We want a small six-wheeled delivery robot to carry medicines and lab samples around the hospital, so nurses stop walking them over. Our own workshop will build five a year and repair them too, so ordinary shop skills have to do. Aim for €6,000 a robot in parts and outside work, with any tooling spread over the first year's five.

It carries 10 kg in at least 18 litres, at 0.9 m/s or better, for three hours on a charge. It stays indoors on dry floors (IP20), but there are 13 mm door sills and 1:12 ramps, and it has to hold still on a ramp with the power off. It must turn round on the spot inside a 1 m circle, because the lifts are small. It parks under a bench, so no more than 620 mm wide and 650 mm high when closed. Two of us will sometimes lift it: 30 kg empty at most. The outside is wiped down every day, so no dirt traps on the front, top or sides.

The cargo stays locked on the way. A 170 N tug on the closed bay mustn't open it, and someone will lean on whatever opens, say 50 N at its edge. If the robot dies in a corridor, staff must still get the samples out and push it aside. It has to notice people, feet and stair edges. If its front touches something, the drives must cut out without waiting for software. The emergency stop has to take a 200 N blow from a palm. It charges overnight and mustn't drive off while plugged in.

The designer's answer:

I budget 22 kg empty, so 32 kg or 314 N loaded. A 1:12 ramp then asks for 314/12 = 26 N, which is little. Turning and the sills will size the drives.

**Six wheels on a narrow base**

A steered front axle can't turn the robot on the spot, and steering the four corner wheels adds four more drives. So it skids: the wheels of one side run against those of the other. With three 200 mm wheels a side at 255 mm pitch, the farthest corner lies about 425 mm from the centre, so it sweeps an 850 mm circle.

Rocker arms would share the load better over a sill, but they add pivots and bearings on both sides. At this price I keep the axles rigid and pay in motor torque. On a 13 mm sill the middle pair can end up carrying everything. The sill's edge is then 49 mm ahead of the axle, so each wheel needs 157 N × 0.049 m = 7.7 N m.

A motor in line with each wheel is the simplest drive. A braked gear motor with its encoder and plug is 155.5 mm long, so two end to end need 311 mm. I have 184 mm between the rails. Widening by 127 mm takes the robot from 548 to 675 mm, over the 620 allowed. So each motor lies beside its axle and reaches across the middle, with left and right staggered past each other. A 26-tooth steel pinion drives a 38-tooth hard-anodised 7075 gear.

The 42 mm motors give 2.7 N m at 140 rpm. After the gears (97% efficient) that is 3.8 N m at 96 rpm, or 1.0 m/s. The drivers limit current so that a motor peaks at 7 N m, under the 8 its gearbox bears briefly; the wheel gets 9.9. With 6 N m it would get 8.5, and at 25 kg empty the sill asks 172 N × 0.049 m = 8.4. At the limit a motor draws 7.7 A, so the middle pair takes 15.4 A, which its driver's 15 A fuse bears for the moment of a sill. All six together slip first: even at a friction of 1, 343 N × 0.1 m / 1.42 = 24 N m at the motors, or 27 A, under the 30 A fuse and the 40 A relay. In a turn, a wheel can't need more than its grip. If only the four corner wheels carry, that is 0.6 × 78 N × 0.1 m = 4.7 N m: over the rated 3.8 for the seconds of a turn, but well under 9.9.

For a hard knock on a sill I take 500 N on one wheel, about 3 g with the middle pair alone loaded. The wheel's centre is 120 mm outside the main bearing, and the second bearing sits 70 mm further in. The main one sees 500 × 190/70 = 1.36 kN; a 6003 is rated 3.25 kN static. The inner 6001 sees 857 N. At the axle's undercut, 857 N × 66 mm on 15.8 mm diameter gives 146 MPa, or about 290 with the notch; tempered 42CrMo4 yields at about 750. Rolling on the middle pair alone, it sees under 100. Both bearings sit in one end of a turned aluminium tube, bored in one chucking so that they line up. Three such tubes tie two bent 3 mm aluminium rails together.

Spring-applied brakes sit on the middle and rear motors. Whichever two axles a rigid chassis stands on, one of them is braked.

The two 12.8 V, 10 Ah batteries stand between the rails, each on its own plywood floor. On a level of their own above the rails, even laid flat, their 65 mm and 11 mm of clamp and nut would raise the robot from 583 to 659 mm, too high for the bench.

**Keeping samples in, and getting them out**

The cargo rides in a vacuum-formed ABS tub that lifts out for washing. It holds about 20 litres and hangs 13 mm above a guard over the electronics.

An exposed hinge would trap dirt, so the lid turns on two swan-neck arms under the roof and opens 105°. Lid and arms weigh about 0.8 kg at 265 mm, or 2.1 N m. A 220 N spring presses each arm on a fibre washer, for an estimated 1 N m of friction a side, so the lid shouldn't slam. Leaning on the open lid puts the arms' heels against a cross bar. With 25 N an arm, the 10 × 18 mm section sees about 22 MPa, neglecting the lid's own stiffness; ABS yields near 40. A corner lies 56 mm outside the nearer arm, so leaning there can put 65 N on that arm, or 57 MPa.

A sprung claw hooks over a 10 mm bar between the arms. The bar lies straight above the claw's pin, so pulling the lid can't turn the claw. A 170 N tug bends the bar over 176 mm to 76 MPa; 6061-T6 bears 240. A servo finger pushes the claw open against a few newtons of spring, needing under 0.1 N m of its 1 N m stall. With the power gone, a keyed cam lock in the tail pushes the same claw.

To move a dead robot, someone holds a button on the tail. It opens the brakes from a separate reserve battery and keeps the drives dead.

**A shell for five a year**

Even a €10,000 mould would add €2,000 a robot, a third of the budget. So the shell is made of facets: 2 mm ABS sheet (3 mm for the lid), laser-cut and bent hot where it curves, over a frame of slotted plywood that locates itself for gluing. Bent cleats lap the seams from inside, and resin fills them flush. The lid needs 2 mm at its sides and 4 mm in front, which would trap dirt. So white sealant is poured round it, with the roof's edge and the foam below taped off, and stays on the lid as a soft lip. Trimmed in front to an arc about the hinge, it swings some 0.2 mm clear of the roof. Brackets, covers and sensor holders are printed in PETG. Machining is kept mostly to the parts that carry bearings or torque.

The black front panel is the bumper. It stands 3 mm proud of the chin and corners in soft sealant, on a contact strip that closes within 1 mm. The strip holds off both watchdogs in hardware, which opens the drive relay and applies the brakes. The charger's third pin does the same.

The stop button sits on a 3 mm aluminium plate between two plywood formers, not on the tail sheet. A 200 N blow over 200 mm gives 10 N m, or 98 MPa beside the hole, under the 160 or so of 5052-H32.

A camera and two depth sensors look through smoked spots in the front panel. Four sensors at the ends of the base look down for feet and stairs, two laser scanners sweep the flanks, and two ultrasonic sensors watch behind.

**Wiring, building and reaching things again**

Three driver boards, one per axle, and a controller sit on one aluminium plate. Motor leads rise through two grommets and battery leads through a third. Body cables run to the controller or the computer, some of them in clips; on the controller each kind of lead has its own plug.

The chassis is built first: rails, tubes, axles, gears, batteries, then electronics. The glued frame drops over it and takes four M5 screws. Guard, tub and lid follow, then the panels, wheels and base sides.

For service, four screws free each base side and bare the gear covers. A battery comes down with its floor. A middle gear cover draws off only with one floor down, the rear one for the left cover and the front one for the right, since that floor's edge overlaps the cover's lowest ear by about 1.4 mm. With tub and guard out, the boards are open from above.

**Against the brief**

What the lines below still call for isn't in the model that follows; all of it must be, before any robot is released.

- Payload 10 kg: to be tested, together with the sills. Volume: met, 20 litres against 18.
- Speed: met, 1.0 m/s against 0.9, at the motors' rated speed.
- Three hours: 256 Wh / 80 W = 3.2 h when new. To be tested; it leaves little for battery ageing. With 7% of the capacity gone it is missed, so larger batteries or a lower draw must be found.
- Sills: to be tested. The wheel's 9.9 N m stands against 7.7, or 8.4 at 25 kg empty, and needs a friction of 0.57 at the edge.
- Ramps: climbing met, 2.6 N m over six wheels rated 3.8 each; holding with the power off to be tested.
- Turning circle: 850 mm about the middle axle. To be tested, since an uneven floor or load shifts the centre of the turn, and there are 75 mm to spare.
- Width 548 mm of 620, height 583 mm of 650: met.
- IP20: met. Underneath, gaps of 18 mm between axle tube and end board, and of 27 mm between rails and base sides, would let a finger in. A plywood strip inside each end board closes the first, and the battery floors reach out to the gear covers to close the second. What stays open is under 12 mm.
- Mass: 22 kg estimated, to be weighed. A piece-by-piece sum comes nearer 25, still under 30. The only hand hole is at the rear. The front needs a hold too, tied to the rails; its place under the chin has to be worked out.
- Wiping: met on the shell's front, top and sides, where the seams are filled and the soft lip leaves about 0.2 mm round the lid. The lip's swing has to be tested. Missed below the shell: open wheel spokes, bare plywood and the front sensor bracket hold dirt. They need discs, lacquer and a smooth cover.
- 170 N tug: bar sound; glued joints and printed bracket to be tested.
- 50 N on the open lid: arms sound at mid-edge, glue to be tested. For a corner, the lid's help has to be worked out, or the arms made deeper. Not much more tips the empty robot. A skid ahead of the front wheels must catch it; its height over sills and the force that then tips it have to be worked out.
- Dead robot: the key and release need no main power. Pushing it should take about 40 N; to be tested.
- People, feet and stairs: to be tested.
- Front contact: missed at the chin, corners and front tyres. The cut-out is in hardware, to be tested. It covers only the front panel and is no stopping distance; the depth sensors must provide that. Chin and corners need strips on the same circuit, with their edges filled for wiping. So does a fixed bar ahead of each front tyre and the skid, high enough for the sills, at some cost to the turning circle's spare. The shape and height of all these have to be worked out.
- Stop button: plate sound at 200 N, glued seats to be tested. Missed in front: it is only on the tail, awkward for someone there. The front needs a second button on the same circuit, clear of the open lid. Its place has to be worked out, since the front panel floats as the bumper.
- Charging: 10 Ah at 2 A takes five hours, and longer while the electronics run. To be tested, as is the interlock.
- €6,000: not costed; parts, outside work and a fifth of the tub's mould have to be priced. Rigid axles, cut sheet instead of moulds, and bought wheels and motors serve it.

Building and repair with ordinary shop skills stay open. The glued shell is the other trade-off: a broken panel has to be cut out. The workshop must prove that on a trial shell, or the panels must be made to unscrew.

design.py (build123d, millimetres) builds the pieces and their assembly, and ends with product, the parts list, where each made piece names the folder of its shop programs. Its other words: bodies: what moves as one, the first standing still; joins: how the copies of a body hold; joints: a tree, each at 0 in the pose drawn; stops: copies that meet at the end of a range; couples: gears, screws, belts and cables; followers: pushed along until they touch; rolls: how it runs on the floor; springs: their two ends; cables: drawn only; order: each copy with the way it comes from, and how far; show: about six seconds of the product at work; along: threaded on before the wire is fixed; carries: the load of its use; yearly: how many are made in a year; spec: the ratings, loads, sizes and flows of such a product; drives: what moves each axis; tools: tool points with their payload. Part 1 of 4:

FILE: design.py
import functools
import math

from build123d import *

# A courier for the corridors and lifts of a hospital: dry, level floors, door sills of 13 mm and ramps of 1:12; it meets no rain and no kerb.
# The robot faces -y; its left side is +x; the origin lies on the floor under the middle axle.

# ---- Wheels and axles. Along an axle, sizes count outward from the robot's middle plane.
WHEEL_D, WHEEL_W, TRACK, AXLE_PITCH = 200, 44, 420, 255
RIM_D, RIM_T, RIM_W, SPOKES, WHEEL_BOSS_D, WHEEL_BORE = 158, 4, 38, 10, 54, 20
TREAD_GROOVES, TREAD_PITCH, SHOULDER_R = 5, 5, 11
AXLE_Z, AXLE_YS = WHEEL_D / 2, (-AXLE_PITCH, 0, AXLE_PITCH)
WHEEL_IN, WHEEL_OUT = (TRACK - WHEEL_W) / 2, (TRACK + WHEEL_W) / 2
AXLE_D, STUB_D, STUB_END, STUB_AF, STUB_HEX = 17, 20, 274, 22, 12
STUB_RING, STUB_WASHER_D, STUB_WASHER_T = 9, 30, 2.5  # ring groove from the stub's end; ISO 7093 M10 washer
STUB_L, STUB_GROOVE = STUB_END - WHEEL_OUT - STUB_WASHER_T, (2, 0.6)  # the groove's width and depth
STUB_TAP, STUB_DRILL = 19, 25  # depths of the M10 thread and its hole
HUB_D, HUB_T, HUB_PCD, HUB_BORE = 52, 6, 40, 12  # four M5 into the wheel
HUB_PILOT, HUB_L = WHEEL_BORE - 0.1, HUB_T + WHEEL_W
SLIP, PRESS, EDGE, SMALL_EDGE = 0.03, 0.01, 0.5, 0.3  # off a shaft that slides in, on one that is pressed; lead-in chamfers

# ---- Drive train
RAIL_X, RAIL_T = 92, 3  # inner face of a rail, and its sheet
RAIL_OUT = RAIL_X + RAIL_T
BEARING_D, BEARING_W, BEARING_RING = 35, 10, 22.8  # 6003-2RS on the axle's full diameter, flush with the rail's outer face
PILOT_BORE, PILOT_D, PILOT_W, PILOT_RING = 12, 28, 8, 17.1  # 6001-2RS on the axle's inner end
BEARING_SPAN, BEARING_FLOAT = 70, 0.3  # the pair floats between the tube's shoulder and the retainer, so that nothing preloads it
SHOULDER_X = RAIL_OUT - BEARING_W
PILOT_X = SHOULDER_X + (BEARING_W - PILOT_W) / 2 - BEARING_SPAN
ABUT_D, TAPER_L, COLLAR_D, COLLAR_W, UNDERCUT_R, UNDERCUT_D, CENTRE_DEPTH = 14, 25, 21, 3, 1, 15.8, 2.5
AXLE_START, AXLE_END, THREAD_D, RELIEF_D, RELIEF_W = PILOT_X - 1, 250, 10, 7.6, 3.15
HUB_X, THREAD_X = WHEEL_IN - HUB_T, WHEEL_OUT - 1
SPACER_D, SPACER_BORE, SPACER_L = 22, 17.1, 4.5  # between the bearing's inner ring and the gear
GEAR_X = RAIL_OUT + SPACER_L
GEAR_KEY, HUB_KEY, PINION_KEY = (5, 14, 3, 2.3), (4, 20, 2.5, 1.8), (3, 14, 1.8, 1.4)  # DIN 6885 A: width, length, depth in shaft and in hub
GEAR_KEY_X, HUB_KEY_X = GEAR_X + 8, HUB_X + 15
TUBE_D, TUBE_BORE, TUBE_WAIST, TUBE_RELIEF, TUBE_COLLAR, TUBE_PCD = 53, 25, 33, 29.5, 12, 45
RAIL_BORE, SPIGOT_PLAY, SPIGOT_L = 38, 0.1, RAIL_T - 0.2  # the tube's ends are piloted in the rails
RETAINER_W, RETAINER_BORE, RETAINER_T, RETAINER_EAR_R = 36, 30, 1.5, 5
MODULE, PINION_TEETH, GEAR_TEETH, PRESSURE_ANGLE, BACKLASH = 1.5, 26, 38, 20, 0.12
CENTRES = MODULE * (PINION_TEETH + GEAR_TEETH) / 2
GEAR_W, GEAR_HUB_D, PINION_W, PINION_HUB_D, GEAR_L, SET_SCREW_AT = 8, 33, 9, 20, 16, 12.5  # each gear has a set screw on its key
PINION_X = GEAR_X - (PINION_W - GEAR_W) / 2
MOTOR_D, GEARBOX_L, CAN_L, BRAKE_L, ENCODER_L, PLUG_L = 42, 50, 67, 20, 14, 4.5  # 42 mm planetary gear motor
MOTOR_BOSS_D, MOTOR_BOSS_H, MOTOR_PCD, MOTOR_TAP = 25, 2.5, 32, 8
MOTOR_SHAFT_D, MOTOR_SHAFT_L, MOTOR_KEY_AT, MOTOR_PLUG = 10, 22, 14, 8.4
PINION_BORE, MOTOR_PILOT = MOTOR_SHAFT_D + 0.02, MOTOR_BOSS_D + 0.1
MOTOR_ANGLES = (90, 60, 150)  # where each motor lies round its axle, so that left and right pass each other
COVER_H, COVER_WALL, COVER_ROOM, COVER_EAR_T, COVER_EAR_R = 24, 2, 1.5, 4, 5
COVER_EARS = ((CENTRES + 22, 22), (CENTRES + 22, -22), (18, -37))

# ---- Shell: sizes of its outer faces
SKIN = 2  # sheet of the body's panels
SHELL_HALF = 216  # middle to a side panel
FACET_W = 40  # width of the roof bevels and corner facets, seen from the front
FACET_D, BEVEL_H = 42, 48  # how far a corner facet runs back, and a roof bevel down
PANEL_HALF, INSIDE = SHELL_HALF - FACET_W, SHELL_HALF - SKIN
HEM_Z = 230  # lower edge of sides and tail
NOSE_Y, NOSE_Z = -384, 212  # foremost point of the fixed shell: the chin's edge under the black panel
NOSE_LEAN, NOSE_FLAT, NOSE_R = 2.5, 66, 1300  # the front leans back, runs straight, then bows
CROWN_Y, CROWN_Z, ROOF_R = 200, 583, 5200  # top of the roof's arch, and its radius
TAIL_Y, TAIL_LEAN = 292, 10.5  # the tail at the hem, and its forward lean
CHIN_SLOPE, CHIN_R, CHIN_ARC = 30, 3000, 2.2  # the chin tucks under, and is bowed across over +- this angle
CORNER_R = 30  # blend between chin and corner facets
CHIN_Z, CHIN_EDGE_R, CHIN_EDGE_ARC, CHIN_BACK = 141, 520, 14.5, -310  # lower edge of the chin: height, radius, +- angle
LID_HALF, LID_GAP = 149, 2
LID_Y, LID_T, LID_LIP, BROW_GAP = -270, 3, 6, 4  # the lid's front edge, its sheet, the lip that stands over the tail, and its room to swing past the roof
LIP_PLAY, LIP_SWING = 0.2, 29.7  # the lid's soft lip: its gap to the roof's sides, and the radius about the hinge at which its front clears the roof
WINDOW_D = 14  # smoked spots in the front panel, before the camera and the depth sensors
FRONT_GAP, STRIP_T, STRIP_TOP, STRIP_HALF = 1.2, 4, 545, 160  # the front panel is the bumper: it floats in a soft seal, on a contact strip
FRONT_PROUD = 3  # the bumper's travel: it stands this far before chin and corners, so that a wall or a leg closes the strip first
STRIP_FACE, STRIP_BACK = SKIN - FRONT_PROUD, SKIN - FRONT_PROUD + STRIP_T
FILLER_SINK, FILLER_DEPTH = 0.1, 1.6  # the seams are filled to this depth, and wiped a trace under the panels' faces
CLEAT_T, CLEAT_R, CLEAT_LEG, CLEAT_L, TAIL_CLEAT_L = 1.5, 3, 12, 40, 160  # angles that lap the seams from inside
CLEAT_FOLDS = {"Side": 40, "Roof": 50.5, "Nose": 44, "Tail": 90}
CLEAT_YS = {"Side": (-150, -80, 5, 65, 125, 197), "Roof": (-290, -195, -135, -75, 5, 65, 125, 195)}
CLEAT_ZS = {"Nose": (305, 355, 405, 455), "Tail": (390,)}
HOOD_D, HOOD_L, HOOD_DROOP, HOOD_MOUTH = 38, 72, 28, (241, 311, 222)  # black hood of the charge socket
HOOD_WALL, HOOD_RECESS, HOOD_FOOT, HOOD_FOOT_AT = 2, 3, (34, 26), (-194, 17)
HOOD_PAD, HOOD_PAD_T = (0.5 - INSIDE, -150, 7.5, 52), 3  # edges of the pad inside the tail
CAP_SPIGOT, CAP_SEAT = 8, (HOOD_D / 2 - 0.3, 0, 4 - HOOD_L)  # the cap's spigot, and the seat of its screw
FAR = 900  # reach of trimming solids

# ---- Plywood base
PLY, SLOT_PLAY, GLUE_PLAY, TAB = 6, 0.3, 0.2, 40
BASE_Z, BASE_HALF, BASE_END_HALF, BASE_Y = 90, 125, 141, 290
BASE_T, BASE_TABS, END_TAB, AXLE_NOTCH = 4, (-170, 0, 170), 24, 22
SIDE_T, SIDE_TOP, SIDE_PLAY = 3, 182, 0.5  # up to this height the base's sides are screwed to the rails, and bare the drives when they are off
SIDE_X, END_TAB_Z = BASE_HALF - SIDE_T, (SIDE_TOP + HEM_Z) / 2
SIDE_SCREWS = [(s * y, z) for s in (1, -1) for y, z in ((119, 109), (184, 174))]  # a key reaches them between the wheels
SIDE_POST = (3, 5.5, SIDE_X - RAIL_OUT, 6)  # thread, across flats, length, stud
HAND_HOLE, HAND_HOLE_Z = (80, 24), 205  # in the rear board, to pull or lift the robot by
END_STRIP = ((90, 7), (64, 12))  # half lengths and depths; it passes the rails' ends and the motors as the frame comes down
POCKET, POCKET_WALL = (82, 32, 18), 1.6  # closes the hand hole from behind, with room above it for the fingertips

# ---- Chassis
FLOOR_T, FLOOR_RECESS, FLOOR_SPAN, FLOOR_EARS = 6, 2, (28, 227), (50, 180)
FLOOR_SKIRTS = ((88, 170, 206), (-88, 170, 219), (-88, 36, 60), (103, 44.5, 60))  # inner x, and y from and to: they lengthen the ears up to the gear covers, clear of the middle cover's lowest screw
RAIL_Z, RAIL_HALF, RAIL_BEND_R, FLANGE_X, FLANGE_HOLE_X = BASE_Z + FLOOR_T, 282, 4, 67, 77
RAIL_TABS, RAIL_TAB_W, RAIL_RELIEF = (68, 170), 24, 3
RAIL_WINDOWS = ((118, 167, 112, 90), (231, 196, 72, 32), (0, 196, 88, 32))  # y, z, length, height
DECK_BOLT_Y, PLATE_BOLT_Y = 214, 188
BATTERY, BATTERY_Y, BATTERY_POLES = (151, 65, 94), 119, ((62, 20), (62, -20))  # plus, minus
BATTERY_Z, BATTERY_TAB = RAIL_Z - FLOOR_RECESS, 7
CLAMP, CLAMP_BOLT_Y, FOAM_T, FOAM_GAP = (24, 100, 3), 40, 3, 2
FLOOR_HOLES = [(x, y) for x in (FLANGE_HOLE_X, -FLANGE_HOLE_X) for y in RAIL_TABS]
CLAMP_HOLES = [(0, BATTERY_Y + CLAMP_BOLT_Y), (0, BATTERY_Y - CLAMP_BOLT_Y)]
ROUTER_R, RECESS = 3.3, (BATTERY[0] + 0.6, BATTERY[1] + 0.6)
CLINCH_HOLE = {3: 4.2, 4: 5.4, 5: 6.4}
CLEAR = {3: 3.4, 4: 4.5, 5: 5.5}  # ISO 273 medium

# ---- Frame of the body
DECK_OPENING, DECK_CABLE_AT, CABLE_HOLE, DRIVER_HOLE = (220, 404), (56, 268), 16, 12
SHELF_Z = 500
DECK_WINDOW = (0, -254, 56, 64)  # x, y, width, length; it passes leads, and like those of the shelf it saves weight
SHELF_WINDOWS = ((0, -304, 150, 56), *[(s * x, *rest) for s in (1, -1) for x, *rest in ((155, -283, 60, 64), (182, -133, 44, 160), (182, 67, 44, 160), (174, 203, 60, 44))])
DECK_TOP, SHELF_TOP = HEM_Z + PLY, SHELF_Z + PLY
RIB_T, RIB_YS, RIB_X, RIB_LAP, RIB_WINDOW = 4, (-235, -35, 165), LID_HALF + LID_GAP, 183, (32, 230)
FORMER_X = 100
NOSE_FORMER_BACK, NOSE_FORMER_HEAD, NOSE_LAPS = -325, -229, (-343, -312)  # laps: at deck and shelf
TAIL_FORMER_FOOT, TAIL_FORMER_HEAD, TAIL_LAPS = 248, 190, (268, 216)
TUB, TUB_Y, TUB_R, TUB_FLOOR_R, TUB_DRAFT, TUB_WALL, TUB_RIM = (272, 396, 210), -21, 35, 20, 3, 2.1, 8  # 20 litres
GRIP, GRIP_DROP, SILL_Y = (16, 100, 10), 6, LID_Y + 8  # a ledge for the fingers inside each side of the tub, and how far under the rim
SILL_WINDOW = (170, 36)
SEAL_T, SEAL_GAP = 6, 4.2  # the lid's foam: free and squeezed

# ---- Lid, hinge, latch, sensors and switches
PIVOT, LID_OPEN = Vector(-298, 544), 105
NECK_IN, NECK_OUT, LEG_ANGLE, LEG_W, ARM_T, ARM_H = 32, 55, -135, 24, 10, 18
HEEL_R, HEEL_W, HEEL_BEVEL, STOP_BAR_RADIUS = 67, 12, 7, 61  # the heel of each arm meets the stop bar; shut, its bevel clears the front panel
BUSH_D, BUSH_PLAY, BUSH_BORE, BUSH_FLANGE_D, BUSH_FLANGE_T = 10, 0.1, 5.5, 22, 2
FRICTION_D, FRICTION_T = 24, 2
BUSH_L, ARM_X = PLY + FRICTION_T + ARM_T - EDGE, FORMER_X - FRICTION_T - ARM_T
HINGE_SPRING = {"wire": 2, "outer": 11, "active_coils": 6, "free_length": 27, "fitted_length": 21}  # 220 N: about 1 N m a side, against 2.1 N m of the lid's weight
BAR_D, STRIKER_L, STOP_BAR_L = 10, 2 * (ARM_X + ARM_T), 2 * (FORMER_X + PLY)
STRIKER, MAGNET, MAGNET_D, LUG_R = Vector(196, 526), Vector(196, 570), 6, 11
SENSOR_L, SENSOR_HOLE = 14, (FORMER_X + 26, MAGNET.X + 4)
CLAW_AT, CLAW_T, CLAW_W, CLAW_HUB_R, CLAW_OPEN = STRIKER - Vector(0, 50), 3, 9, 7, 16  # the bar lies straight above the pin, so its pull cannot turn the claw
CLAW_GAP, CLAW_LAND, CLAW_RAMP, CLAW_BACK = 1, 5, (20, 55), 16  # play over the bar, flat past its middle, length and slope of the lead-in, back of the hook
CLAW_TAIL, CLAW_ARM, CLAW_SEAT = 50, (42, -8, -16), Vector(-11, -2)  # the servo pushes the tail, the key's cam the arm, and the spring the seat
CLAW_SPRING = {"wire": 0.7, "outer": 6.3, "active_coils": 14, "free_length": 32, "fitted_length": 23}  # 9 N
CLAW_SLOT, LATCH_RIB_H, LATCH_RIB_TAB = (CLAW_AT.X - 7, CLAW_AT.X + 26), 22, 10
LATCH_RIB_Y = CLAW_AT.X + CLAW_BACK / math.cos(math.radians(CLAW_OPEN)) + (SHELF_TOP + LATCH_RIB_H - CLAW_AT.Y) * math.tan(math.radians(CLAW_OPEN))  # its edge stops the open claw
PIN_D, PIN_L, PIN_PLAY = 6, 30, 0.2  # ISO 7379 shoulder screw
SERVO, SERVO_AXIS, SERVO_EARS, SERVO_HOLES = (40.4, 20, 36.7), 10.1, (54.5, 2.5), (49.5, 10)  # standard servo
SERVO_UP, HORN_TOP, HORN_D, HORN_PCD = 10, 17.5, 20, 14
SERVO_X, SERVO_MID, SERVO_AT = -CLAW_T / 2 - HORN_TOP, SERVO_AXIS - SERVO[0] / 2, CLAW_AT + Vector(17, -52)
FINGER_L, FINGER_HUB_R, FINGER_TIP_R, FINGER_REST, FINGER_SWING = 21.5, 11.5, 4, 105, 60  # it rests clear of the claw, and ends its swing on dead centre
BRACKET_T, BRACKET_SPAN, FORK_X, FORK_PLAY, FORK_REACH = 8, (-17.5, 26.5), 8, 0.4, (-8, 12)  # the fork's cheeks end under the pin, and its bridge begins above it
LATCH_SCREWS = ((-36, CLAW_AT.X + 4), (18, CLAW_AT.X + 4))
LOCK_D, LOCK_FLAT, LOCK_L, LOCK_PLUG, LOCK_CAM, LOCK_TURN = 16, 13.5, 16, 11, (30, 13, 2), 90  # cam lock 16 x 16
CAMERA_Y, CAMERA_Z, CAMERA_BOARD, CAMERA_HOLES = -337, 466, 32, 28  # the board's back
CAMERA_SCREWS = ((-10, LID_Y + 8), (10, LID_Y + 8))  # behind the roof's edge, where a driver reaches them
DEPTH_X, DEPTH_Z, DEPTH_BOARD, DEPTH_HOLES, DEPTH_PLUG = 70, 254, (22, 16), ((-8, 0), (8, 0)), (8, 4, 4)
DEPTH_H, DEPTH_GAP = 3.2, 0.4  # a sensor's face over its board's back, and the air before it: so near, its window mirrors no light back into it
DEPTH_SEAT, DEPTH_T, DEPTH_BAR_W, DEPTH_PAD_D, DEPTH_SCREW_X = (26, 16), 6, 10, 14, 48
DEPTH_SCREWS = [(s * DEPTH_SCREW_X, 0) for s in (1, -1)]
TEE_NUT = (5.3, 5, 15, 1)  # M4: barrel and its length, flange and its thickness
LOOKOUT_ZS, LOOKOUT_AT, LOOKOUT_YAW, LOOKOUT_DIP = (130, 165), (20, 0, 13), 28, 28  # two sensors at each end of the base look out and down, for feet and stairs
LOOKOUT_FOOT, LOOKOUT_SEAT, LOOKOUT_RISE, LOOKOUT_SLOT = (62, 26, 4), (22, 12), 8, (42, 14)  # foot and the leads' slot lie a little above the sensors
SCANNER_AT, SCANNER_D, SCANNER_L, SCANNER_BASE, SCANNER_EARS = (168, -135), 35, 30, (38, 38, 5), 52  # each hangs through the deck, and sweeps a flank just above the tyres
SONAR, SONAR_X, SONAR_Z, SONAR_CAN, SONAR_PITCH = (45, 20, 1.6), 38, 122, 16, 26  # HC-SR04
SONAR_OFF, HOLDER, HOLDER_SCREWS = 4, (51, 30, 9.5), ((-14, 15), (14, 15))  # the board stands off the plywood, clear of its crystal
STOP_AT, STOP_D, STOP_HOLE, SWITCH_AT, SWITCH_HOLE, LOCK_AT = (0, 170), 29.5, 22.3, (60, 45), (19.4, 13), (22, 242)  # on the tail
RELEASE_AT, RELEASE_D, RELEASE_HEAD, RELEASE_BUTTON, RELEASE_TRAVEL = (-45, 242), 19, (22, 2), 14.5, 2.5  # the brake release, on the tail
RELEASE_L, RELEASE_PITCH = (16, 30, 37), 4.75  # lengths to the ends of its thread, block and tabs; from tab to tab
RESERVE_AT, RESERVE_CASE, RESERVE_EARS = (-168, 65), (56, 85, 21), 96  # its battery
DOUBLER_H, DOUBLER_END, DOUBLER_T = 90, 30, 3

# ---- Electronics
PLATE, PLATE_T, STANDOFF_H, BOARD_T = (216, 400), 1.5, 8, 1.6
PLATE_TOP, BOARD_Z = HEM_Z + PLATE_T, HEM_Z + STANDOFF_H
GUARD, GUARD_T, GUARD_R, PILLAR_H = (230, 390, 15), 1.5, 3, 50  # 13 mm under the tub's floor
PILLAR = (4, 7, PILLAR_H, 8)  # thread, across flats, length, stud
DRIVER, DRIVER_AT, BOARD_MARGIN = (104, 76), [(52, y) for y in (-136, 0, 136)], 4.5
CONTROLLER, CONTROLLER_AT = (96, 100), (-56, -18)
COMPUTER, COMPUTER_AT, COMPUTER_HOLES = (85, 56), (-52, -148), [(x, y) for x in (39, -19) for y in (-24.5, 24.5)]  # 58 x 49, M2.5
USB, OUTER_USB, HEADER = (-36, 1, 17, 13, 16), (-36, 19, 17, 13, 16), (10, -24.5, 51, 5, 8.5)  # place and size on the computer
IMU_AT, IMU_HOLES, IMU_PLUG = (-88, -90), [(-7.5, 0), (7.5, 0)], (0, -6.5, 7)
CONVERTER_AT, FUSE_BLOCK_AT, RELAY_AT, MAIN_FUSE_AT = (-38, -90), (-36, 72), (-56, 138), (-32, 174)
UNIT_SCREWS = [(CONVERTER_AT[0] + dx, CONVERTER_AT[1]) for dx in (-24, 24)] + [(FUSE_BLOCK_AT[0], FUSE_BLOCK_AT[1] + dy) for dy in (-34, 34)]
UNIT_SCREWS += [(RELAY_AT[0] + 22, RELAY_AT[1])] + [(MAIN_FUSE_AT[0] + dx, MAIN_FUSE_AT[1]) for dx in (-26, 26)]
FOOT_T = 3  # flanges of the bought units
CONVERTER_CASE, FUSE_BLOCK_CASE, RELAY_CASE, MAIN_FUSE_CASE = (38, 32, 16), (48, 58, 16), (28, 28, 22), (42, 20, 13)
CONVERTER_POLES = {"in": (0, 11), "out": (0, -11)}
FUSE_BLOCK_POLES = {"plus": (-14, 22), "minus": (12, 22), "out 1": (18, -22), "out 2": (18, -8), "out 3": (18, 6), "precharge": (4, -22), "logic": (-12, -22)}
RELAY_POLES = {"in": (0, 9), "out": (4, -9), "coil": (-9, -3)}
MAIN_FUSE_POLES, POLE_H = {"in": (15, 0), "out": (-15, 5), "logic": (-2, -5)}, 3
GROMMETS, GROMMET_HOLE, GROMMET_BORE, GROMMET_LIP = [(44, -68), (44, 68), (-14, 138)], 25, 19, 30
PLATE_WINDOWS = [*[(*at, 80, 58) for at in DRIVER_AT], (*CONTROLLER_AT, 76, 80), (-42, -148, 44, 44), (-86, 104, 28, 130), (84, -68, 32, 52), (84, 68, 32, 52)]  # air reaches the boards' undersides
CLIP_HEIGHT, CLIP_SLOPE = 6, 12  # a cable lies this far off what its clips stick to; the sensor lead's slope down the tail former
DRIVER_SOCKETS = {"left": (25, -31), "right": (-25, -31), "power": (0, -12), "bus": (-34, 32)}
CONTROLLER_SOCKETS = {
    "computer": (-30, -44), "converter": (-12, -44), "brake 1": (33, -44), "brake 2": (23, -44), "brake 3": (13, -44), "brake 4": (3, -44),
    "bus 1": (33, -17), "bus 2": (42, -17), "bus 3": (42, 12), "precharge": (42, 25), "release": (42, 35),  # the gap in this row lets a USB plug reach the microcontroller
    "battery": (30, 43), "switch": (19, 44), "coil": (10, 44), "stop": (-2, 44), "charge": (-17, 43), "servo": (-31, 44),
    "reserve": (-42, 35), "sonar 1": (-42, 22), "sonar 2": (-42, 6), "lid": (-42, -9), "contact": (-42, -26)}

BELOW, ABOVE = (Align.CENTER, Align.CENTER, Align.MAX), (Align.CENTER, Align.CENTER, Align.MIN)
SIGNS = (1, -1)


def polar(radius, angle):
    return Vector(radius * math.cos(math.radians(angle)), radius * math.sin(math.radians(angle)))


def between(x0, x1, y0, y1):
    """Corners of a rectangle, anticlockwise."""
    (x0, x1), (y0, y1) = sorted((x0, x1)), sorted((y0, y1))
    return [(x0, y0), (x1, y0), (x1, y1), (x0, y1)]


def corner_holes(size):
    return [(sx * (size[0] / 2 - BOARD_MARGIN), sy * (size[1] / 2 - BOARD_MARGIN)) for sx in SIGNS for sy in SIGNS]


def shifted(at, points):
    return [(at[0] + x, at[1] + y) for x, y in points]


def half_section(points):
    """The sketch that a turned piece is revolved from: (radius, z)."""
    with BuildSketch(Plane.XZ) as half:
        with BuildLine():
            Polyline(*points, close=True)
        make_face()
    return half.sketch


def belted(near, far, centres):
    """The outline round two circles: one of radius near at the origin, one of radius far along x."""
    slant = math.degrees(math.acos((near - far) / centres))
    with BuildSketch() as outline:
        with BuildLine():
            back = CenterArc((0, 0), near, slant, 360 - 2 * slant)
            nose = CenterArc((centres, 0), far, -slant, 2 * slant)
            Line(back @ 1, nose @ 0)
            Line(nose @ 1, back @ 0)
        make_face()
    return outline.sketch


def teardrop(diameter):
    """A hole that is printed lying, with its point along x."""
    with BuildSketch() as hole:
        Circle(diameter / 2)
        Rectangle(diameter / 2, diameter / 2, rotation=-45, align=(Align.MIN, Align.MIN))
    return hole.sketch


def drilled(at, along, diameter, depth, tap, tap_depth):
    """A blind tapped hole with its drill's point, as a solid to take away."""
    with BuildPart() as hole:
        revolve(half_section([(0, 0), (tap / 2, 0), (tap / 2, tap_depth), (diameter / 2, tap_depth), (diameter / 2, depth), (0, depth + 0.3 * diameter)]), Axis.Z)
    return Plane(at, z_dir=along) * hole.part


TAIL = Plane((0, TAIL_Y, HEM_Z), x_dir=(-1, 0, 0), z_dir=(0, polar(1, TAIL_LEAN).X, polar(1, TAIL_LEAN).Y))  # the tail's outer face, y up
HOOD = Plane(HOOD_MOUTH, x_dir=(0, 1, 0), z_dir=(polar(1, -HOOD_DROOP).X, 0, polar(1, -HOOD_DROOP).Y))  # z out of the mouth
BOW_CENTRE = Vector(NOSE_Y, NOSE_Z) + polar(NOSE_FLAT, 90 - NOSE_LEAN) + polar(NOSE_R, -NOSE_LEAN)
WINDOW_WAY = polar(1, 180 - math.degrees(math.asin((CAMERA_Z - BOW_CENTRE.Y) / (NOSE_R + FRONT_PROUD))))
WINDOW = Plane((0, BOW_CENTRE.X + (NOSE_R + FRONT_PROUD) * WINDOW_WAY.X, CAMERA_Z), x_dir=(1, 0, 0), z_dir=(0, WINDOW_WAY.X, WINDOW_WAY.Y))
LOW_WINDOW = Vector(NOSE_Y, NOSE_Z) + polar(DEPTH_Z - NOSE_Z, 90 - NOSE_LEAN)
LOW_FRONT = Plane((0, LOW_WINDOW.X, LOW_WINDOW.Y), x_dir=(1, 0, 0), z_dir=(0, -polar(1, NOSE_LEAN).X, polar(1, NOSE_LEAN).Y)).offset(FRONT_PROUD)
LOW_WINDOWS = [LOW_FRONT.shift_origin(LOW_FRONT.origin + Vector(s * DEPTH_X, 0)) for s in SIGNS]
FRONT_PLANE = Plane((0, NOSE_Y, NOSE_Z), x_dir=(0, 1, 0), z_dir=(1, 0, 0))
LOOKOUT_SEATS = [Pos(s * LOOKOUT_AT[0], *LOOKOUT_AT[1:]) * Rot(0, s * LOOKOUT_YAW, 0) * Rot(LOOKOUT_DIP, 0, 0) for s in SIGNS]
STOP_BAR = PIVOT + polar(STOP_BAR_RADIUS, LEG_ANGLE + LID_OPEN + math.degrees(math.asin((HEEL_W + BAR_D) / 2 / STOP_BAR_RADIUS)))
SCANNER_HOLES = [(s * SCANNER_AT[0], SCANNER_AT[1] + t * SCANNER_EARS / 2) for s in SIGNS for t in SIGNS]
RESERVE_HOLES = [(0, s * RESERVE_EARS / 2) for s in SIGNS]
BOARD_POSTS = [p for at in DRIVER_AT for p in shifted(at, corner_holes(DRIVER))] + shifted(CONTROLLER_AT, corner_holes(CONTROLLER))
SMALL_POSTS = shifted(COMPUTER_AT, COMPUTER_HOLES) + shifted(IMU_AT, IMU_HOLES)


# ======== The shell's skin
def front_profile(depth, squeeze=1.0):
    """All that lies depth or more behind the front's outer face; y is upward and x points back from the foremost point."""
    lean = math.degrees(math.atan(math.tan(math.radians(NOSE_LEAN)) * squeeze))
    up, inward = polar(1, 90 - lean), polar(depth, -lean)
    with BuildSketch() as profile:
        with BuildLine():
            straight = Line(inward - up * 2 * NOSE_FLAT, inward + up * NOSE_FLAT)
            bow = JernArc(straight @ 1, up, NOSE_R / squeeze - depth, -16 * squeeze)
            Polyline(bow @ 1, (FAR, (bow @ 1).Y), (FAR, (straight @ 0).Y), straight @ 0)
        make_face()
    return profile.sketch


def bowed_front(depth, plane=FRONT_PLANE, squeeze=1.0):
    with BuildPart() as front:
        with BuildSketch(plane):
            add(front_profile(depth, squeeze))
        extrude(amount=FAR, both=True)
    return front.part


def arch(radius, depth, half_angle=8):
    """All that lies depth or more under an arch whose crown is the origin."""
    with BuildSketch() as under:
        with BuildLine():
            top = CenterArc((0, -radius), radius - depth, 90 - half_angle, 2 * half_angle)
            Polyline(top @ 1, ((top @ 1).X, -FAR), ((top @ 0).X, -FAR), top @ 0)
        make_face()
    return under.sketch


def under_roof(depth):
    """The same for the roof, as a sketch in y and z."""
    return Pos(CROWN_Y, CROWN_Z) * arch(ROOF_R, depth)


def roof_bevel(depth):
    """All that lies under the left roof bevel."""
    outward = Vector(BEVEL_H, 0, FACET_W).normalized()
    with BuildPart() as under:
        with BuildSketch(Plane((PANEL_HALF, CROWN_Y, CROWN_Z), x_dir=(0, 1, 0), z_dir=Vector(0, 1, 0).cross(outward))):
            add(arch(ROOF_R / outward.Z, depth, 8 * outward.Z))
        extrude(amount=FAR, both=True)
    return under.part


def nose_room(depth):
    """The room behind the chin and the two corner facets."""
    back, slope = Vector(-FACET_D, FACET_W, 0).normalized(), polar(1, 90 + CHIN_SLOPE)
    corner = bowed_front(depth, Plane((PANEL_HALF, NOSE_Y, NOSE_Z), x_dir=back, z_dir=back.cross(Vector(0, 0, 1))), back.Y)
    with BuildPart() as room:
        with BuildSketch(Plane((0, NOSE_Y, NOSE_Z), x_dir=(1, 0, 0), z_dir=(0, slope.X, slope.Y))):
            with BuildLine():
                bow = CenterArc((0, CHIN_R), CHIN_R - depth, -90 - CHIN_ARC, 2 * CHIN_ARC)
                right, left = bow @ 1 + (bow % 1) * PANEL_HALF, bow @ 0 - (bow % 0) * PANEL_HALF
                Polyline(bow @ 1, right, (right.X, FAR), (left.X, FAR), left, bow @ 0)
            make_face()
        extrude(amount=FAR, both=True)
        add(corner, mode=Mode.INTERSECT)
        add(corner.mirror(Plane.YZ), mode=Mode.INTERSECT)
        fillet([room.edges().sort_by_distance((s * (PANEL_HALF + 10), NOSE_Y + 10, NOSE_Z - 15))[0] for s in SIGNS], CORNER_R + SKIN - depth)
    return room.part


@functools.cache
def hull(depth=SKIN, proud=0):
    """The room inside the shell: each panel is some of its faces thickened outward, and each rib is cut from a section of it."""
    with BuildPart() as room:
        with BuildSketch(Plane.XZ):
            with BuildLine():
                middle = CenterArc((0, CHIN_Z + CHIN_EDGE_R), CHIN_EDGE_R, -90, CHIN_EDGE_ARC)
                cheek = TangentArc(middle @ 1, (SHELL_HALF - depth, HEM_Z), tangent=middle % 1)
                Polyline(cheek @ 1, (SHELL_HALF - depth, FAR), (0, FAR))
                mirror(about=Plane.YZ)
            make_face()
        extrude(amount=FAR / 2, both=True)
        with BuildSketch(Plane.YZ):
            add(under_roof(depth))
        extrude(amount=FAR, both=True, mode=Mode.INTERSECT)
        add(bowed_front(depth - proud), mode=Mode.INTERSECT)
        add(roof_bevel(depth), mode=Mode.INTERSECT)
        add(roof_bevel(depth).mirror(Plane.YZ), mode=Mode.INTERSECT)
        split(bisect_by=TAIL.offset(-depth), keep=Keep.BOTTOM)
        add(nose_room(depth), mode=Mode.INTERSECT)
        with Locations((0, CHIN_BACK, HEM_Z)):
            Box(FAR, FAR, FAR, align=(Align.CENTER, Align.MIN, Align.MAX), mode=Mode.SUBTRACT)
    return room.part


def facet(x, y, z):
    return min(hull().faces(), key=lambda face: face.distance_to((x, y, z)))


def hull_section(plane):
    """The hull's section, as a sketch in that plane's own coordinates."""
    face = plane.to_local_coords((hull() & Face.make_rect(2 * FAR, 2 * FAR, plane)).faces()[0])
    return face if face.normal_at().Z > 0 else -face


def behind_strip(z):
    """The section of the hull at this height, less the room of the contact strip."""
    edge = bowed_front(STRIP_BACK) & Face.make_rect(FAR, FAR, Plane.XY.offset(z))
    with BuildSketch() as section:
        add(hull_section(Plane.XY.offset(z)))
        Polygon(*between(-FAR, FAR, edge.bounding_box().min.Y, FAR), align=None, mode=Mode.INTERSECT)
    return section.sketch


def lid_outline(margin, front):
    with BuildPart() as block:
        with Locations((0, LID_Y - front, 0)):
            Box(2 * (LID_HALF + margin), FAR, FAR, align=(Align.CENTER, Align.MIN, Align.MIN))
    return block.part


# ======== Panels
def make_front_panel():
    with BuildPart() as inside:  # its edges stay clear of the nose frame and the roof
        with BuildSketch(Plane.YZ):
            add(under_roof(SKIN + FRONT_GAP))
        extrude(amount=FAR, both=True)
        add(nose_room(SKIN + FRONT_GAP), mode=Mode.INTERSECT)
        add(bowed_front(STRIP_FACE), mode=Mode.INTERSECT)
    faces = [min(inside.faces(), key=lambda face: face.distance_to((0, NOSE_Y, z))) for z in (NOSE_Z + NOSE_FLAT / 2, 400)]
    with BuildPart() as panel:
        add(Solid.thicken(Shell(faces), SKIN))
        with Locations(WINDOW, *LOW_WINDOWS):
            Hole(WINDOW_D / 2)
    return panel.part


def make_contact_strip():
    with BuildPart() as strip:  # along the deck's edge, and up both nose formers
        with BuildSketch(Plane.XZ):
            Polygon(*between(-FORMER_X - PLY, FORMER_X + PLY, HEM_Z, STRIP_TOP), align=None)
            Polygon(*between(-FORMER_X, FORMER_X, DECK_TOP, FAR), align=None, mode=Mode.SUBTRACT)
            Polygon(*between(-STRIP_HALF, STRIP_HALF, HEM_Z, DECK_TOP), align=None)
        extrude(amount=FAR / 2)
        add(bowed_front(STRIP_FACE), mode=Mode.INTERSECT)
        add(bowed_front(STRIP_BACK), mode=Mode.SUBTRACT)
    return strip.part


def make_camera_window():
    with BuildPart() as window:
        Cylinder((WINDOW_D - GLUE_PLAY) / 2, SKIN, align=BELOW)
    return window.part


def make_nose_frame():
    chin, bend, low, high = (140, -372, 185), (184, -376, 210), (200, -362, 255), (198, -350, 400)  # a spot on each face
    faces = [facet(0, *chin[1:]), *[facet(s * x, y, z) for s in SIGNS for x, y, z in (chin, bend, low, high)]]
    with BuildPart() as frame:
        add(Solid.thicken(Shell(faces), SKIN))
    return frame.part


def make_side_panel():
    with BuildPart() as panel:
        extrude(Plane.YZ.offset(INSIDE).to_local_coords(facet(SHELL_HALF, 0, 400)), amount=SKIN, dir=(0, 0, 1))
    return panel.part


def make_left_bevel():
    with BuildPart() as panel:
        thicken(facet(PANEL_HALF + FACET_W / 2, 0, CROWN_Z - BEVEL_H / 2), SKIN)
    return panel.part


def make_right_bevel():
    with BuildPart() as panel:
        add(make_left_bevel())
        mirror(about=Plane.YZ, mode=Mode.REPLACE)
    return panel.part


def make_roof():
    face = facet(0, 0, CROWN_Z) - lid_outline(LID_GAP, BROW_GAP)
    with BuildPart() as panel:
        thicken(face.faces()[0], SKIN)
    return panel.part


def make_lid():
    with BuildPart() as under:
        with BuildSketch(Plane.YZ):
            add(under_roof(LID_T))
        extrude(amount=FAR, both=True)
        add(lid_outline(0, 0), mode=Mode.INTERSECT)
        split(bisect_by=TAIL.offset(LID_LIP), keep=Keep.BOTTOM)
    with BuildPart() as panel:
        thicken(under.faces().filter_by(GeomType.CYLINDER)[0], LID_T)
        fillet(panel.edges().group_by(SortBy.LENGTH)[0].group_by(Axis.Y)[-1], 3)
    return panel.part


def make_lid_lip():
    with BuildPart() as lip:  # soft, round the lid's front and sides
        with BuildSketch(Plane.YZ):
            add(under_roof(FILLER_SINK))
            add(under_roof(LID_T - FILLER_SINK), mode=Mode.SUBTRACT)
            with Locations(PIVOT):
                Circle(LIP_SWING, mode=Mode.SUBTRACT)
        extrude(amount=LID_HALF + LID_GAP - LIP_PLAY, both=True)
        add(lid_outline(LID_GAP, BROW_GAP), mode=Mode.INTERSECT)
        split(bisect_by=TAIL, keep=Keep.BOTTOM)
        add(make_lid(), mode=Mode.SUBTRACT)
    return lip.part


def make_tail_panel():
    outline = TAIL.offset(-SKIN).to_local_coords(facet(*TAIL.from_local_coords((0, 100))))
    with BuildPart() as panel:
        with BuildSketch():
            add(outline)
            with Locations((0, outline.bounding_box().max.Y)):
                Rectangle(2 * (LID_HALF + LID_GAP), 2 * (LID_T - SKIN + LID_GAP), mode=Mode.SUBTRACT)  # clear of the lid
            with Locations(STOP_AT):
                Circle(STOP_D / 2 + EDGE, mode=Mode.SUBTRACT)  # the button sits on the doubler, not on this sheet
            with Locations(SWITCH_AT):
                Rectangle(*SWITCH_HOLE, mode=Mode.SUBTRACT)
            with BuildSketch(mode=Mode.PRIVATE) as lock_hole:
                Circle((LOCK_D + PIN_PLAY) / 2)
                Rectangle(LOCK_FLAT + PIN_PLAY, 2 * LOCK_D, mode=Mode.INTERSECT)
            with Locations(LOCK_AT):
                add(lock_hole.sketch, mode=Mode.SUBTRACT)
            with Locations(RELEASE_AT):
                Circle((RELEASE_D + PIN_PLAY) / 2, mode=Mode.SUBTRACT)
            with Locations(HOOD_FOOT_AT):
                Circle(CABLE_HOLE / 2, mode=Mode.SUBTRACT)
        extrude(amount=SKIN)
    return panel.part


def cleat(kind, length=CLEAT_L):
    """An angle that laps both panels of a seam: the seam runs along z, and the first panel along x."""
    fold, back_r = CLEAT_FOLDS[kind], CLEAT_R + CLEAT_T
    centre, tip = (back_r * math.tan(math.radians(fold / 2)), back_r), polar(CLEAT_LEG, 180 - fold)
    with BuildPart() as angle:
        with BuildSketch():
            with BuildLine():
                back, throat = CenterArc(centre, back_r, -90, -fold), CenterArc(centre, CLEAT_R, -90, -fold)
                Polyline(back @ 0, (CLEAT_LEG, 0), (CLEAT_LEG, CLEAT_T), throat @ 0)
                Polyline(back @ 1, tip, tip + polar(CLEAT_T, 90 - fold), throat @ 1)
            make_face()
        extrude(amount=length / 2, both=True)
    return angle.part


def make_side_cleat():
    return cleat("Side")


def make_roof_cleat():
    return cleat("Roof")


def make_nose_cleat():
    return cleat("Nose")


def make_tail_cleat():
    return cleat("Tail", TAIL_CLEAT_L)


def front_border():
    """The room of the black panel and its seal."""
    with BuildPart() as border:
        with Locations((0, 0, NOSE_Z - SKIN)):
            Box(2 * PANEL_HALF + SKIN, FAR, STRIP_TOP + 20 - NOSE_Z, align=ABOVE)
        add(bowed_front(SKIN + EDGE), mode=Mode.SUBTRACT)
    return border.part


def filled(region, *panels, proud=0):
    """What the panels' square edges leave open of the skin, within a region."""
    with BuildPart() as bead:
        add(hull(FILLER_SINK, proud))
        add(region, mode=Mode.INTERSECT)
        add(hull(FILLER_DEPTH, proud), mode=Mode.SUBTRACT)
        for panel in panels:
            add(panel, mode=Mode.SUBTRACT)
    return Part(bead.solids().sort_by(lambda solid: solid.bounding_box().diagonal)[-1:])


def make_front_seal():
    return filled(front_border(), make_front_panel(), make_nose_frame(), make_roof(), make_left_bevel(), make_right_bevel(), proud=FRONT_PROUD)


@functools.cache
def make_left_seam_filler():
    with BuildPart() as left:
        with Locations((RIB_X + EDGE, 0, HEM_Z + EDGE)):
            Box(FAR, FAR, FAR, align=(Align.MIN, Align.CENTER, Align.MIN))
        add(front_border(), mode=Mode.SUBTRACT)
    return filled(left.part, make_nose_frame(), across(INSIDE) * make_side_panel(), make_left_bevel(), make_roof(), TAIL.location * out(-SKIN) * make_tail_panel())


def make_right_seam_filler():
    with BuildPart() as bead:
        add(make_left_seam_filler())
        mirror(about=Plane.YZ, mode=Mode.REPLACE)
    return bead.part


def make_doubler():
    with BuildPart() as plate:  # carries the stop button, and leads a blow into the tail formers
        with BuildSketch() as flat:
            Polygon((0, 0), (FORMER_X + PLY, 0), (FORMER_X + PLY, DOUBLER_END / 2), (FORMER_X - PLY, DOUBLER_END / 2), (0, DOUBLER_H / 2), align=None)
            mirror(about=Plane.YZ)
            mirror(about=Plane.XZ)
            fillet(flat.vertices(), 3)
            Circle(STOP_HOLE / 2, mode=Mode.SUBTRACT)
        extrude(amount=DOUBLER_T)
    return plate.part


def make_charge_hood():
    tail = Plane(HOOD.location.inverse() * TAIL.location)
    with BuildPart() as hood:
        Cylinder(HOOD_D / 2, HOOD_L, align=BELOW)
        chamfer(hood.edges().group_by(Axis.Z)[-1], EDGE)
        with BuildSketch(tail):
            with Locations(HOOD_FOOT_AT):
                RectangleRounded(*HOOD_FOOT, 4)
        extrude(amount=HOOD_D / 2)
        with Locations((0, 0, -HOOD_L)):
            Box(FAR, FAR, HOOD_D, align=BELOW, mode=Mode.SUBTRACT)
        Cylinder(HOOD_D / 2 - HOOD_WALL, HOOD_RECESS, align=BELOW, mode=Mode.SUBTRACT)
        with Locations((0, 0, -HOOD_RECESS - HOOD_WALL)):
            Cylinder(HOOD_D / 2 - HOOD_WALL, HOOD_L, align=BELOW, mode=Mode.SUBTRACT)
        Cylinder(16.4 / 2, HOOD_L, align=BELOW, mode=Mode.SUBTRACT)  # GX16 socket
        with BuildSketch(tail):
            with Locations(HOOD_FOOT_AT):
                Circle(CABLE_HOLE / 2)
        extrude(amount=HOOD_D / 2, mode=Mode.SUBTRACT)
        with Locations(Location(CAP_SEAT, (0, 90, 0))):
            Cylinder(5 / 2, HOOD_WALL, align=ABOVE, mode=Mode.SUBTRACT)
            Cylinder(2.4 / 2, HOOD_WALL, align=BELOW, mode=Mode.SUBTRACT)
    return hood.part


def make_hood_pad():
    with BuildPart() as pad:  # spreads a knock on the hood over the tail's corner
        with BuildSketch():
            Polygon(*between(*HOOD_PAD), align=None)
            with Locations(Vector(HOOD_FOOT_AT) - (0, CABLE_HOLE / 2)):
                SlotCenterToCenter(CABLE_HOLE, CABLE_HOLE, rotation=90, mode=Mode.SUBTRACT)
        extrude(amount=HOOD_PAD_T)
    return pad.part


def make_hood_cap():
    with BuildPart() as cap:
        Cylinder(HOOD_D / 2, HOOD_WALL, align=BELOW)
        Cylinder(HOOD_D / 2 - HOOD_WALL - SLOT_PLAY, CAP_SPIGOT, align=ABOVE)
        chamfer(cap.edges().group_by(Axis.Z)[-1] + cap.edges().group_by(Axis.Z)[0], EDGE)
        with Locations(Location(Vector(CAP_SEAT) + (0, 0, HOOD_L), (0, 90, 0))):
            Cylinder(1.8 / 2, 9, align=BELOW, mode=Mode.SUBTRACT)
    return cap.part


# ======== Plywood base and frame: flat pieces, slotted into each other and glued
def make_base_strip():
    with BuildPart() as board:  # the fixed top of a side; it ties the end boards to the deck
        with BuildSketch():
            Polygon(*between(-BASE_Y, BASE_Y, SIDE_TOP, HEM_Z), align=None)
            with Locations(*[(y, HEM_Z) for y in BASE_TABS]):
                Rectangle(TAB, 2 * PLY)
            with Locations((0, END_TAB_Z)):
                Rectangle(2 * (BASE_Y + BASE_T), END_TAB)
        extrude(amount=BASE_T)
    return board.part


def make_base_side():
    with BuildPart() as board:  # it lifts off the axles, and draws out behind the wheels
        with BuildSketch():
            Polygon(*between(SIDE_PLAY - BASE_Y, BASE_Y - SIDE_PLAY, BASE_Z, SIDE_TOP - SIDE_PLAY), align=None)
            with Locations(*[(y, AXLE_Z - AXLE_NOTCH) for y in AXLE_YS]):
                SlotCenterToCenter(2 * AXLE_NOTCH, AXLE_NOTCH, rotation=90, mode=Mode.SUBTRACT)
            with Locations(*SIDE_SCREWS):
                Circle(CLEAR[3] / 2, mode=Mode.SUBTRACT)
        extrude(amount=SIDE_T)
    return board.part


def end_board(lookout_z):
    with BuildPart() as board:
        with BuildSketch():
            Polygon(*between(-BASE_END_HALF, BASE_END_HALF, BASE_Z, HEM_Z), align=None)
            with Locations(*[(s * (BASE_HALF - BASE_T / 2), END_TAB_Z) for s in SIGNS]):
                Rectangle(BASE_T + SLOT_PLAY, END_TAB + SLOT_PLAY, mode=Mode.SUBTRACT)
            with Locations((0, lookout_z + LOOKOUT_RISE)):
                RectangleRounded(*LOOKOUT_SLOT, 3, mode=Mode.SUBTRACT)
        extrude(amount=BASE_T)
    return board.part


def make_base_front():
    return end_board(LOOKOUT_ZS[0])


def make_base_end():
    with BuildPart() as board:  # the rear one, through which the ultrasonic sensors look
        add(end_board(LOOKOUT_ZS[1]))
        with BuildSketch():
            with Locations((0, HAND_HOLE_Z)):
                SlotOverall(*HAND_HOLE)
        extrude(amount=BASE_T, mode=Mode.SUBTRACT)
        with Locations(*[(s * SONAR_X, SONAR_Z, BASE_T) for s in SIGNS]):
            with GridLocations(SONAR_PITCH, 0, 2, 1):
                Hole(SONAR_CAN / 2 + SLOT_PLAY)
            with Locations(*HOLDER_SCREWS):
                Hole(CLEAR[4] / 2)
    return board.part


def make_end_strip():
    with BuildPart() as strip:  # closes the underside between an end board and its axle tube
        with BuildSketch():
            for half, depth in END_STRIP:
                Polygon(*between(-half, half, -depth, 0), align=None)
        extrude(amount=PLY)
    return strip.part


def make_grip_pocket():
    with BuildPart() as pocket:
        with BuildSketch():
            RectangleRounded(POCKET[0] + 2 * POCKET_WALL, POCKET[1] + 2 * POCKET_WALL, 6 + POCKET_WALL)
        extrude(amount=-POCKET[2] - POCKET_WALL)
        with BuildSketch():
            RectangleRounded(*POCKET[:2], 6)
        extrude(amount=-POCKET[2], mode=Mode.SUBTRACT)
    return pocket.part


def make_sensor_holder():
    width, height, depth = HOLDER
    with BuildPart() as holder:  # the board slides into its grooves from below; then the cans, in their holes, keep it there
        with BuildSketch():
            Polygon(*between(-width / 2, width / 2, -SONAR[1] / 2, height - SONAR[1] / 2), align=None)
            Rectangle(SONAR[0] - 2.4, SONAR[1] + 1, mode=Mode.SUBTRACT)
            with Locations(*HOLDER_SCREWS):
                Circle(2.8 / 2, mode=Mode.SUBTRACT)
        extrude(amount=-depth)
        with Locations((0, 0, -SONAR_OFF)):
            Box(SONAR[0] + 1, SONAR[1] + 1, SONAR[2] + SLOT_PLAY, align=BELOW, mode=Mode.SUBTRACT)
            Box(12, 2 * height, depth, align=BELOW, mode=Mode.SUBTRACT)  # way of the lead
    return holder.part


def make_lookout_bracket():
    with BuildPart() as bracket:  # on the outside of an end board; each sensor comes off it from outside
        with BuildSketch():
            with Locations((0, LOOKOUT_RISE - 1)):
                RectangleRounded(*LOOKOUT_FOOT[:2], 3)
        extrude(amount=LOOKOUT_FOOT[2])
        with BuildSketch(*LOOKOUT_SEATS):
            Rectangle(*LOOKOUT_SEAT)
        extrude(amount=-3 * LOOKOUT_AT[2])
        split(bisect_by=Plane.XY)
        with BuildSketch(*LOOKOUT_SEATS):
            RectangleRounded(DEPTH_PLUG[0] + 2, DEPTH_PLUG[1] + 3, 1)
        extrude(amount=-3 * LOOKOUT_AT[2], mode=Mode.SUBTRACT)
        with Locations(*LOOKOUT_SEATS):
            with Locations(*DEPTH_HOLES):
                Hole(1.8 / 2, 6.5)
    return bracket.part


def lap_slots(nose_lap, tail_lap):
    """The open slots in the edge of deck or shelf that take ribs and formers."""
    near, far = FORMER_X - SLOT_PLAY / 2, FORMER_X + PLY + SLOT_PLAY / 2
    with BuildSketch() as slots:
        for y in RIB_YS:
            Polygon(*between(RIB_LAP, FAR, y - SLOT_PLAY / 2, y + RIB_T + SLOT_PLAY / 2), align=None)
        Polygon(*between(near, far, -FAR, nose_lap), align=None)
        Polygon(*between(near, far, tail_lap, FAR), align=None)
        mirror(about=Plane.YZ)
    return slots.sketch

def make_deck():
    with BuildPart() as deck:
        with BuildSketch():
            add(behind_strip(DECK_TOP))
            add(hull_section(Plane.XY.offset(HEM_Z + SLOT_PLAY)), mode=Mode.INTERSECT)  # the chin begins to tuck in here
            RectangleRounded(*DECK_OPENING, 6, mode=Mode.SUBTRACT)
            with Locations(DECK_WINDOW[:2]):
                RectangleRounded(*DECK_WINDOW[2:], 10, mode=Mode.SUBTRACT)
            add(lap_slots(NOSE_LAPS[0], TAIL_LAPS[0]), mode=Mode.SUBTRACT)
            with Locations(*[(s * (BASE_HALF - BASE_T / 2), y) for s in SIGNS for y in BASE_TABS]):
                Rectangle(BASE_T + SLOT_PLAY, TAB + SLOT_PLAY, mode=Mode.SUBTRACT)
            with GridLocations(2 * FLANGE_HOLE_X, 2 * DECK_BOLT_Y, 2, 2):
                Circle(CLEAR[5] / 2 + 0.25, mode=Mode.SUBTRACT)
            with Locations(*[(s * DECK_CABLE_AT[0], DECK_CABLE_AT[1]) for s in SIGNS]):
                Circle(CABLE_HOLE / 2, mode=Mode.SUBTRACT)
            with Locations(*[(s * SCANNER_AT[0], SCANNER_AT[1]) for s in SIGNS]):
                Circle(SCANNER_D / 2 + EDGE, mode=Mode.SUBTRACT)
            with Locations(*SCANNER_HOLES, *shifted(RESERVE_AT, RESERVE_HOLES)):
                Circle(CLEAR[3] / 2, mode=Mode.SUBTRACT)
        extrude(amount=PLY)
    return deck.part


def make_shelf():
    with BuildPart() as shelf:
        with BuildSketch():
            add(behind_strip(SHELF_TOP))
            add(lap_slots(NOSE_LAPS[1], TAIL_LAPS[1]), mode=Mode.SUBTRACT)
            with Locations((0, TUB_Y)):
                RectangleRounded(TUB[0] + 2.4, TUB[1] + 2.4, TUB_R + 1.2, mode=Mode.SUBTRACT)
            for x, y, width, length in SHELF_WINDOWS:
                with Locations((x, y)):
                    RectangleRounded(width, length, 10, mode=Mode.SUBTRACT)
            for s in SIGNS:  # the lid's arms dip through
                Polygon(*between(s * (ARM_X - 2), s * FORMER_X, -FAR, PIVOT.X + NECK_OUT + 3), align=None, mode=Mode.SUBTRACT)
            with Locations((0, sum(CLAW_SLOT) / 2)):
                RectangleRounded(CLAW_T + 5, CLAW_SLOT[1] - CLAW_SLOT[0], 1, mode=Mode.SUBTRACT)
            with Locations(*LATCH_SCREWS, *CAMERA_SCREWS):
                Circle(CLEAR[4] / 2, mode=Mode.SUBTRACT)
            with Locations(SENSOR_HOLE):
                Circle(CABLE_HOLE / 2, mode=Mode.SUBTRACT)
            with Locations(*[(s * FLANGE_HOLE_X, DECK_BOLT_Y) for s in SIGNS]):
                Circle(DRIVER_HOLE / 2, mode=Mode.SUBTRACT)  # a long driver reaches the screws in the deck; the front deck screws lie under the tub
        extrude(amount=PLY)
    return shelf.part


def side_rib(y):
    with BuildPart() as rib:
        with BuildSketch():
            add(hull_section(Plane.XZ.offset(-y)))
            Polygon(*between(RIB_X, FAR, 0, FAR), align=None, mode=Mode.INTERSECT)
            Polygon(*between(0, RIB_LAP, 0, DECK_TOP), align=None, mode=Mode.SUBTRACT)
            Polygon(*between(0, RIB_LAP, SHELF_Z, SHELF_TOP + SLOT_PLAY), align=None, mode=Mode.SUBTRACT)
            with Locations((RIB_LAP, (DECK_TOP + SHELF_Z) / 2)):
                SlotOverall(RIB_WINDOW[1], RIB_WINDOW[0], rotation=90, mode=Mode.SUBTRACT)
        extrude(amount=RIB_T)
    return rib.part


def make_front_rib():
    return side_rib(RIB_YS[0])


def make_middle_rib():
    return side_rib(RIB_YS[1])


def make_rear_rib():
    return side_rib(RIB_YS[2])


def make_nose_former():
    low, step, brow = CHIN_Z + 25, PIVOT.Y + FRICTION_D / 2, LID_Y - BROW_GAP - LID_GAP
    with BuildPart() as former:
        with BuildSketch():
            add(hull_section(Plane.YZ.offset(FORMER_X + PLY)))
            add(Pos(NOSE_Y, NOSE_Z) * front_profile(STRIP_BACK), mode=Mode.INTERSECT)
            Polygon((-FAR, low), (NOSE_FORMER_BACK - 25, low), (NOSE_FORMER_BACK, NOSE_Z), (NOSE_FORMER_BACK, SHELF_Z - 70), (NOSE_FORMER_HEAD, SHELF_Z - 12),
                    (NOSE_FORMER_HEAD, STOP_BAR.Y + BAR_D), (LID_Y + 10, step), (brow, step), (brow, FAR), (-FAR, FAR), align=None, mode=Mode.INTERSECT)
            Polygon(*between(NOSE_LAPS[0], 0, HEM_Z - SLOT_PLAY, DECK_TOP), align=None, mode=Mode.SUBTRACT)
            Polygon(*between(NOSE_LAPS[1], 0, SHELF_Z, SHELF_TOP + SLOT_PLAY), align=None, mode=Mode.SUBTRACT)
            with Locations(PIVOT):
                Circle(BUSH_D / 2, mode=Mode.SUBTRACT)
            with Locations(STOP_BAR):
                Circle((BAR_D + GLUE_PLAY) / 2, mode=Mode.SUBTRACT)
        extrude(amount=PLY)
    return former.part


def make_tail_former():
    with BuildPart() as former:
        with BuildSketch():
            add(hull_section(Plane.YZ.offset(FORMER_X)))
            add(under_roof(LID_T + LID_GAP), mode=Mode.INTERSECT)  # takes the weight of one who leans on the lid
            Polygon((TAIL_LAPS[0], 0), (FAR, 0), (FAR, FAR), (TAIL_FORMER_HEAD, FAR), (TAIL_FORMER_HEAD, SHELF_Z - 15), (TAIL_FORMER_FOOT, DECK_TOP), (TAIL_LAPS[0], DECK_TOP), align=None, mode=Mode.INTERSECT)
            Polygon(*between(0, TAIL_LAPS[1], SHELF_Z, SHELF_TOP + SLOT_PLAY), align=None, mode=Mode.SUBTRACT)
            Polygon(*between(LATCH_RIB_Y, FAR, SHELF_TOP, SHELF_TOP + LATCH_RIB_TAB + SLOT_PLAY), align=None, mode=Mode.SUBTRACT)
            with Locations(Vector(TAIL_Y, HEM_Z) + polar(STOP_AT[1], 90 + TAIL_LEAN)):
                Rectangle(2 * (SKIN + DOUBLER_T), DOUBLER_END + 1, TAIL_LEAN, mode=Mode.SUBTRACT)  # seat of the doubler
            with Locations(MAGNET):
                Circle((MAGNET_D + GLUE_PLAY) / 2, mode=Mode.SUBTRACT)  # for the lid's Hall switch
        extrude(amount=PLY)
    return former.part


def make_latch_rib():
    with BuildPart() as rib:  # stands on the shelf behind the claw's slot, and leads a pull on the locked lid into the tail formers
        with BuildSketch():
            Polygon(*between(-FORMER_X, FORMER_X, 0, LATCH_RIB_H), align=None)
            Polygon(*between(-FORMER_X - PLY, FORMER_X + PLY, 0, LATCH_RIB_TAB), align=None)
        extrude(amount=PLY)
    return rib.part


def make_lid_sill():
    with BuildPart() as sill:
        with BuildSketch():
            add(hull_section(Plane.YZ.offset(RIB_X)))
            add(under_roof(LID_T + SEAL_GAP), mode=Mode.INTERSECT)
            Polygon(*between(SILL_Y, FAR, SHELF_TOP, FAR), align=None, mode=Mode.INTERSECT)
            with Locations(*[((a + b + RIB_T) / 2, SHELF_TOP + 30) for a, b in zip(RIB_YS, RIB_YS[1:])]):
                SlotOverall(*SILL_WINDOW, mode=Mode.SUBTRACT)
        extrude(amount=PLY)
    return sill.part


def make_lid_seal():
    with BuildPart() as strip:  # drawn free; the lid squeezes it by 30%. It stops rattle and dust along the sides
        with BuildSketch():
            add(under_roof(LID_T + SEAL_GAP - SEAL_T))
            add(under_roof(LID_T + SEAL_GAP), mode=Mode.SUBTRACT)
            Polygon(*between(SILL_Y, CROWN_Y + 20, 0, FAR), align=None, mode=Mode.INTERSECT)
        extrude(amount=PLY)
    return strip.part


def tub_form(wall):
    """The tub's bowl, wall inside its outer face; its top lies wall above the rim's underside."""
    with BuildPart() as bowl:
        with BuildSketch(Plane.XY.offset(wall)):
            RectangleRounded(TUB[0] - 2 * wall, TUB[1] - 2 * wall, TUB_R - wall)
        extrude(amount=-TUB[2], taper=TUB_DRAFT)
        fillet(bowl.edges().group_by(Axis.Z)[0], TUB_FLOOR_R - wall)
    return bowl.part


def make_tub():
    with BuildPart() as tub:
        with BuildSketch():
            RectangleRounded(TUB[0] + 2 * TUB_RIM, TUB[1] + 2 * TUB_RIM, EDGE)
        extrude(amount=TUB_WALL)
        add(tub_form(0))
        add(tub_form(TUB_WALL), mode=Mode.SUBTRACT)
    return tub.part


def make_tub_grip():
    with BuildPart() as grip:
        with BuildSketch() as flat:
            Rectangle(*GRIP[:2], align=(Align.MAX, Align.CENTER))
            fillet(flat.vertices().group_by(Axis.X)[0], 12)
        extrude(amount=-GRIP[2])
    return grip.part
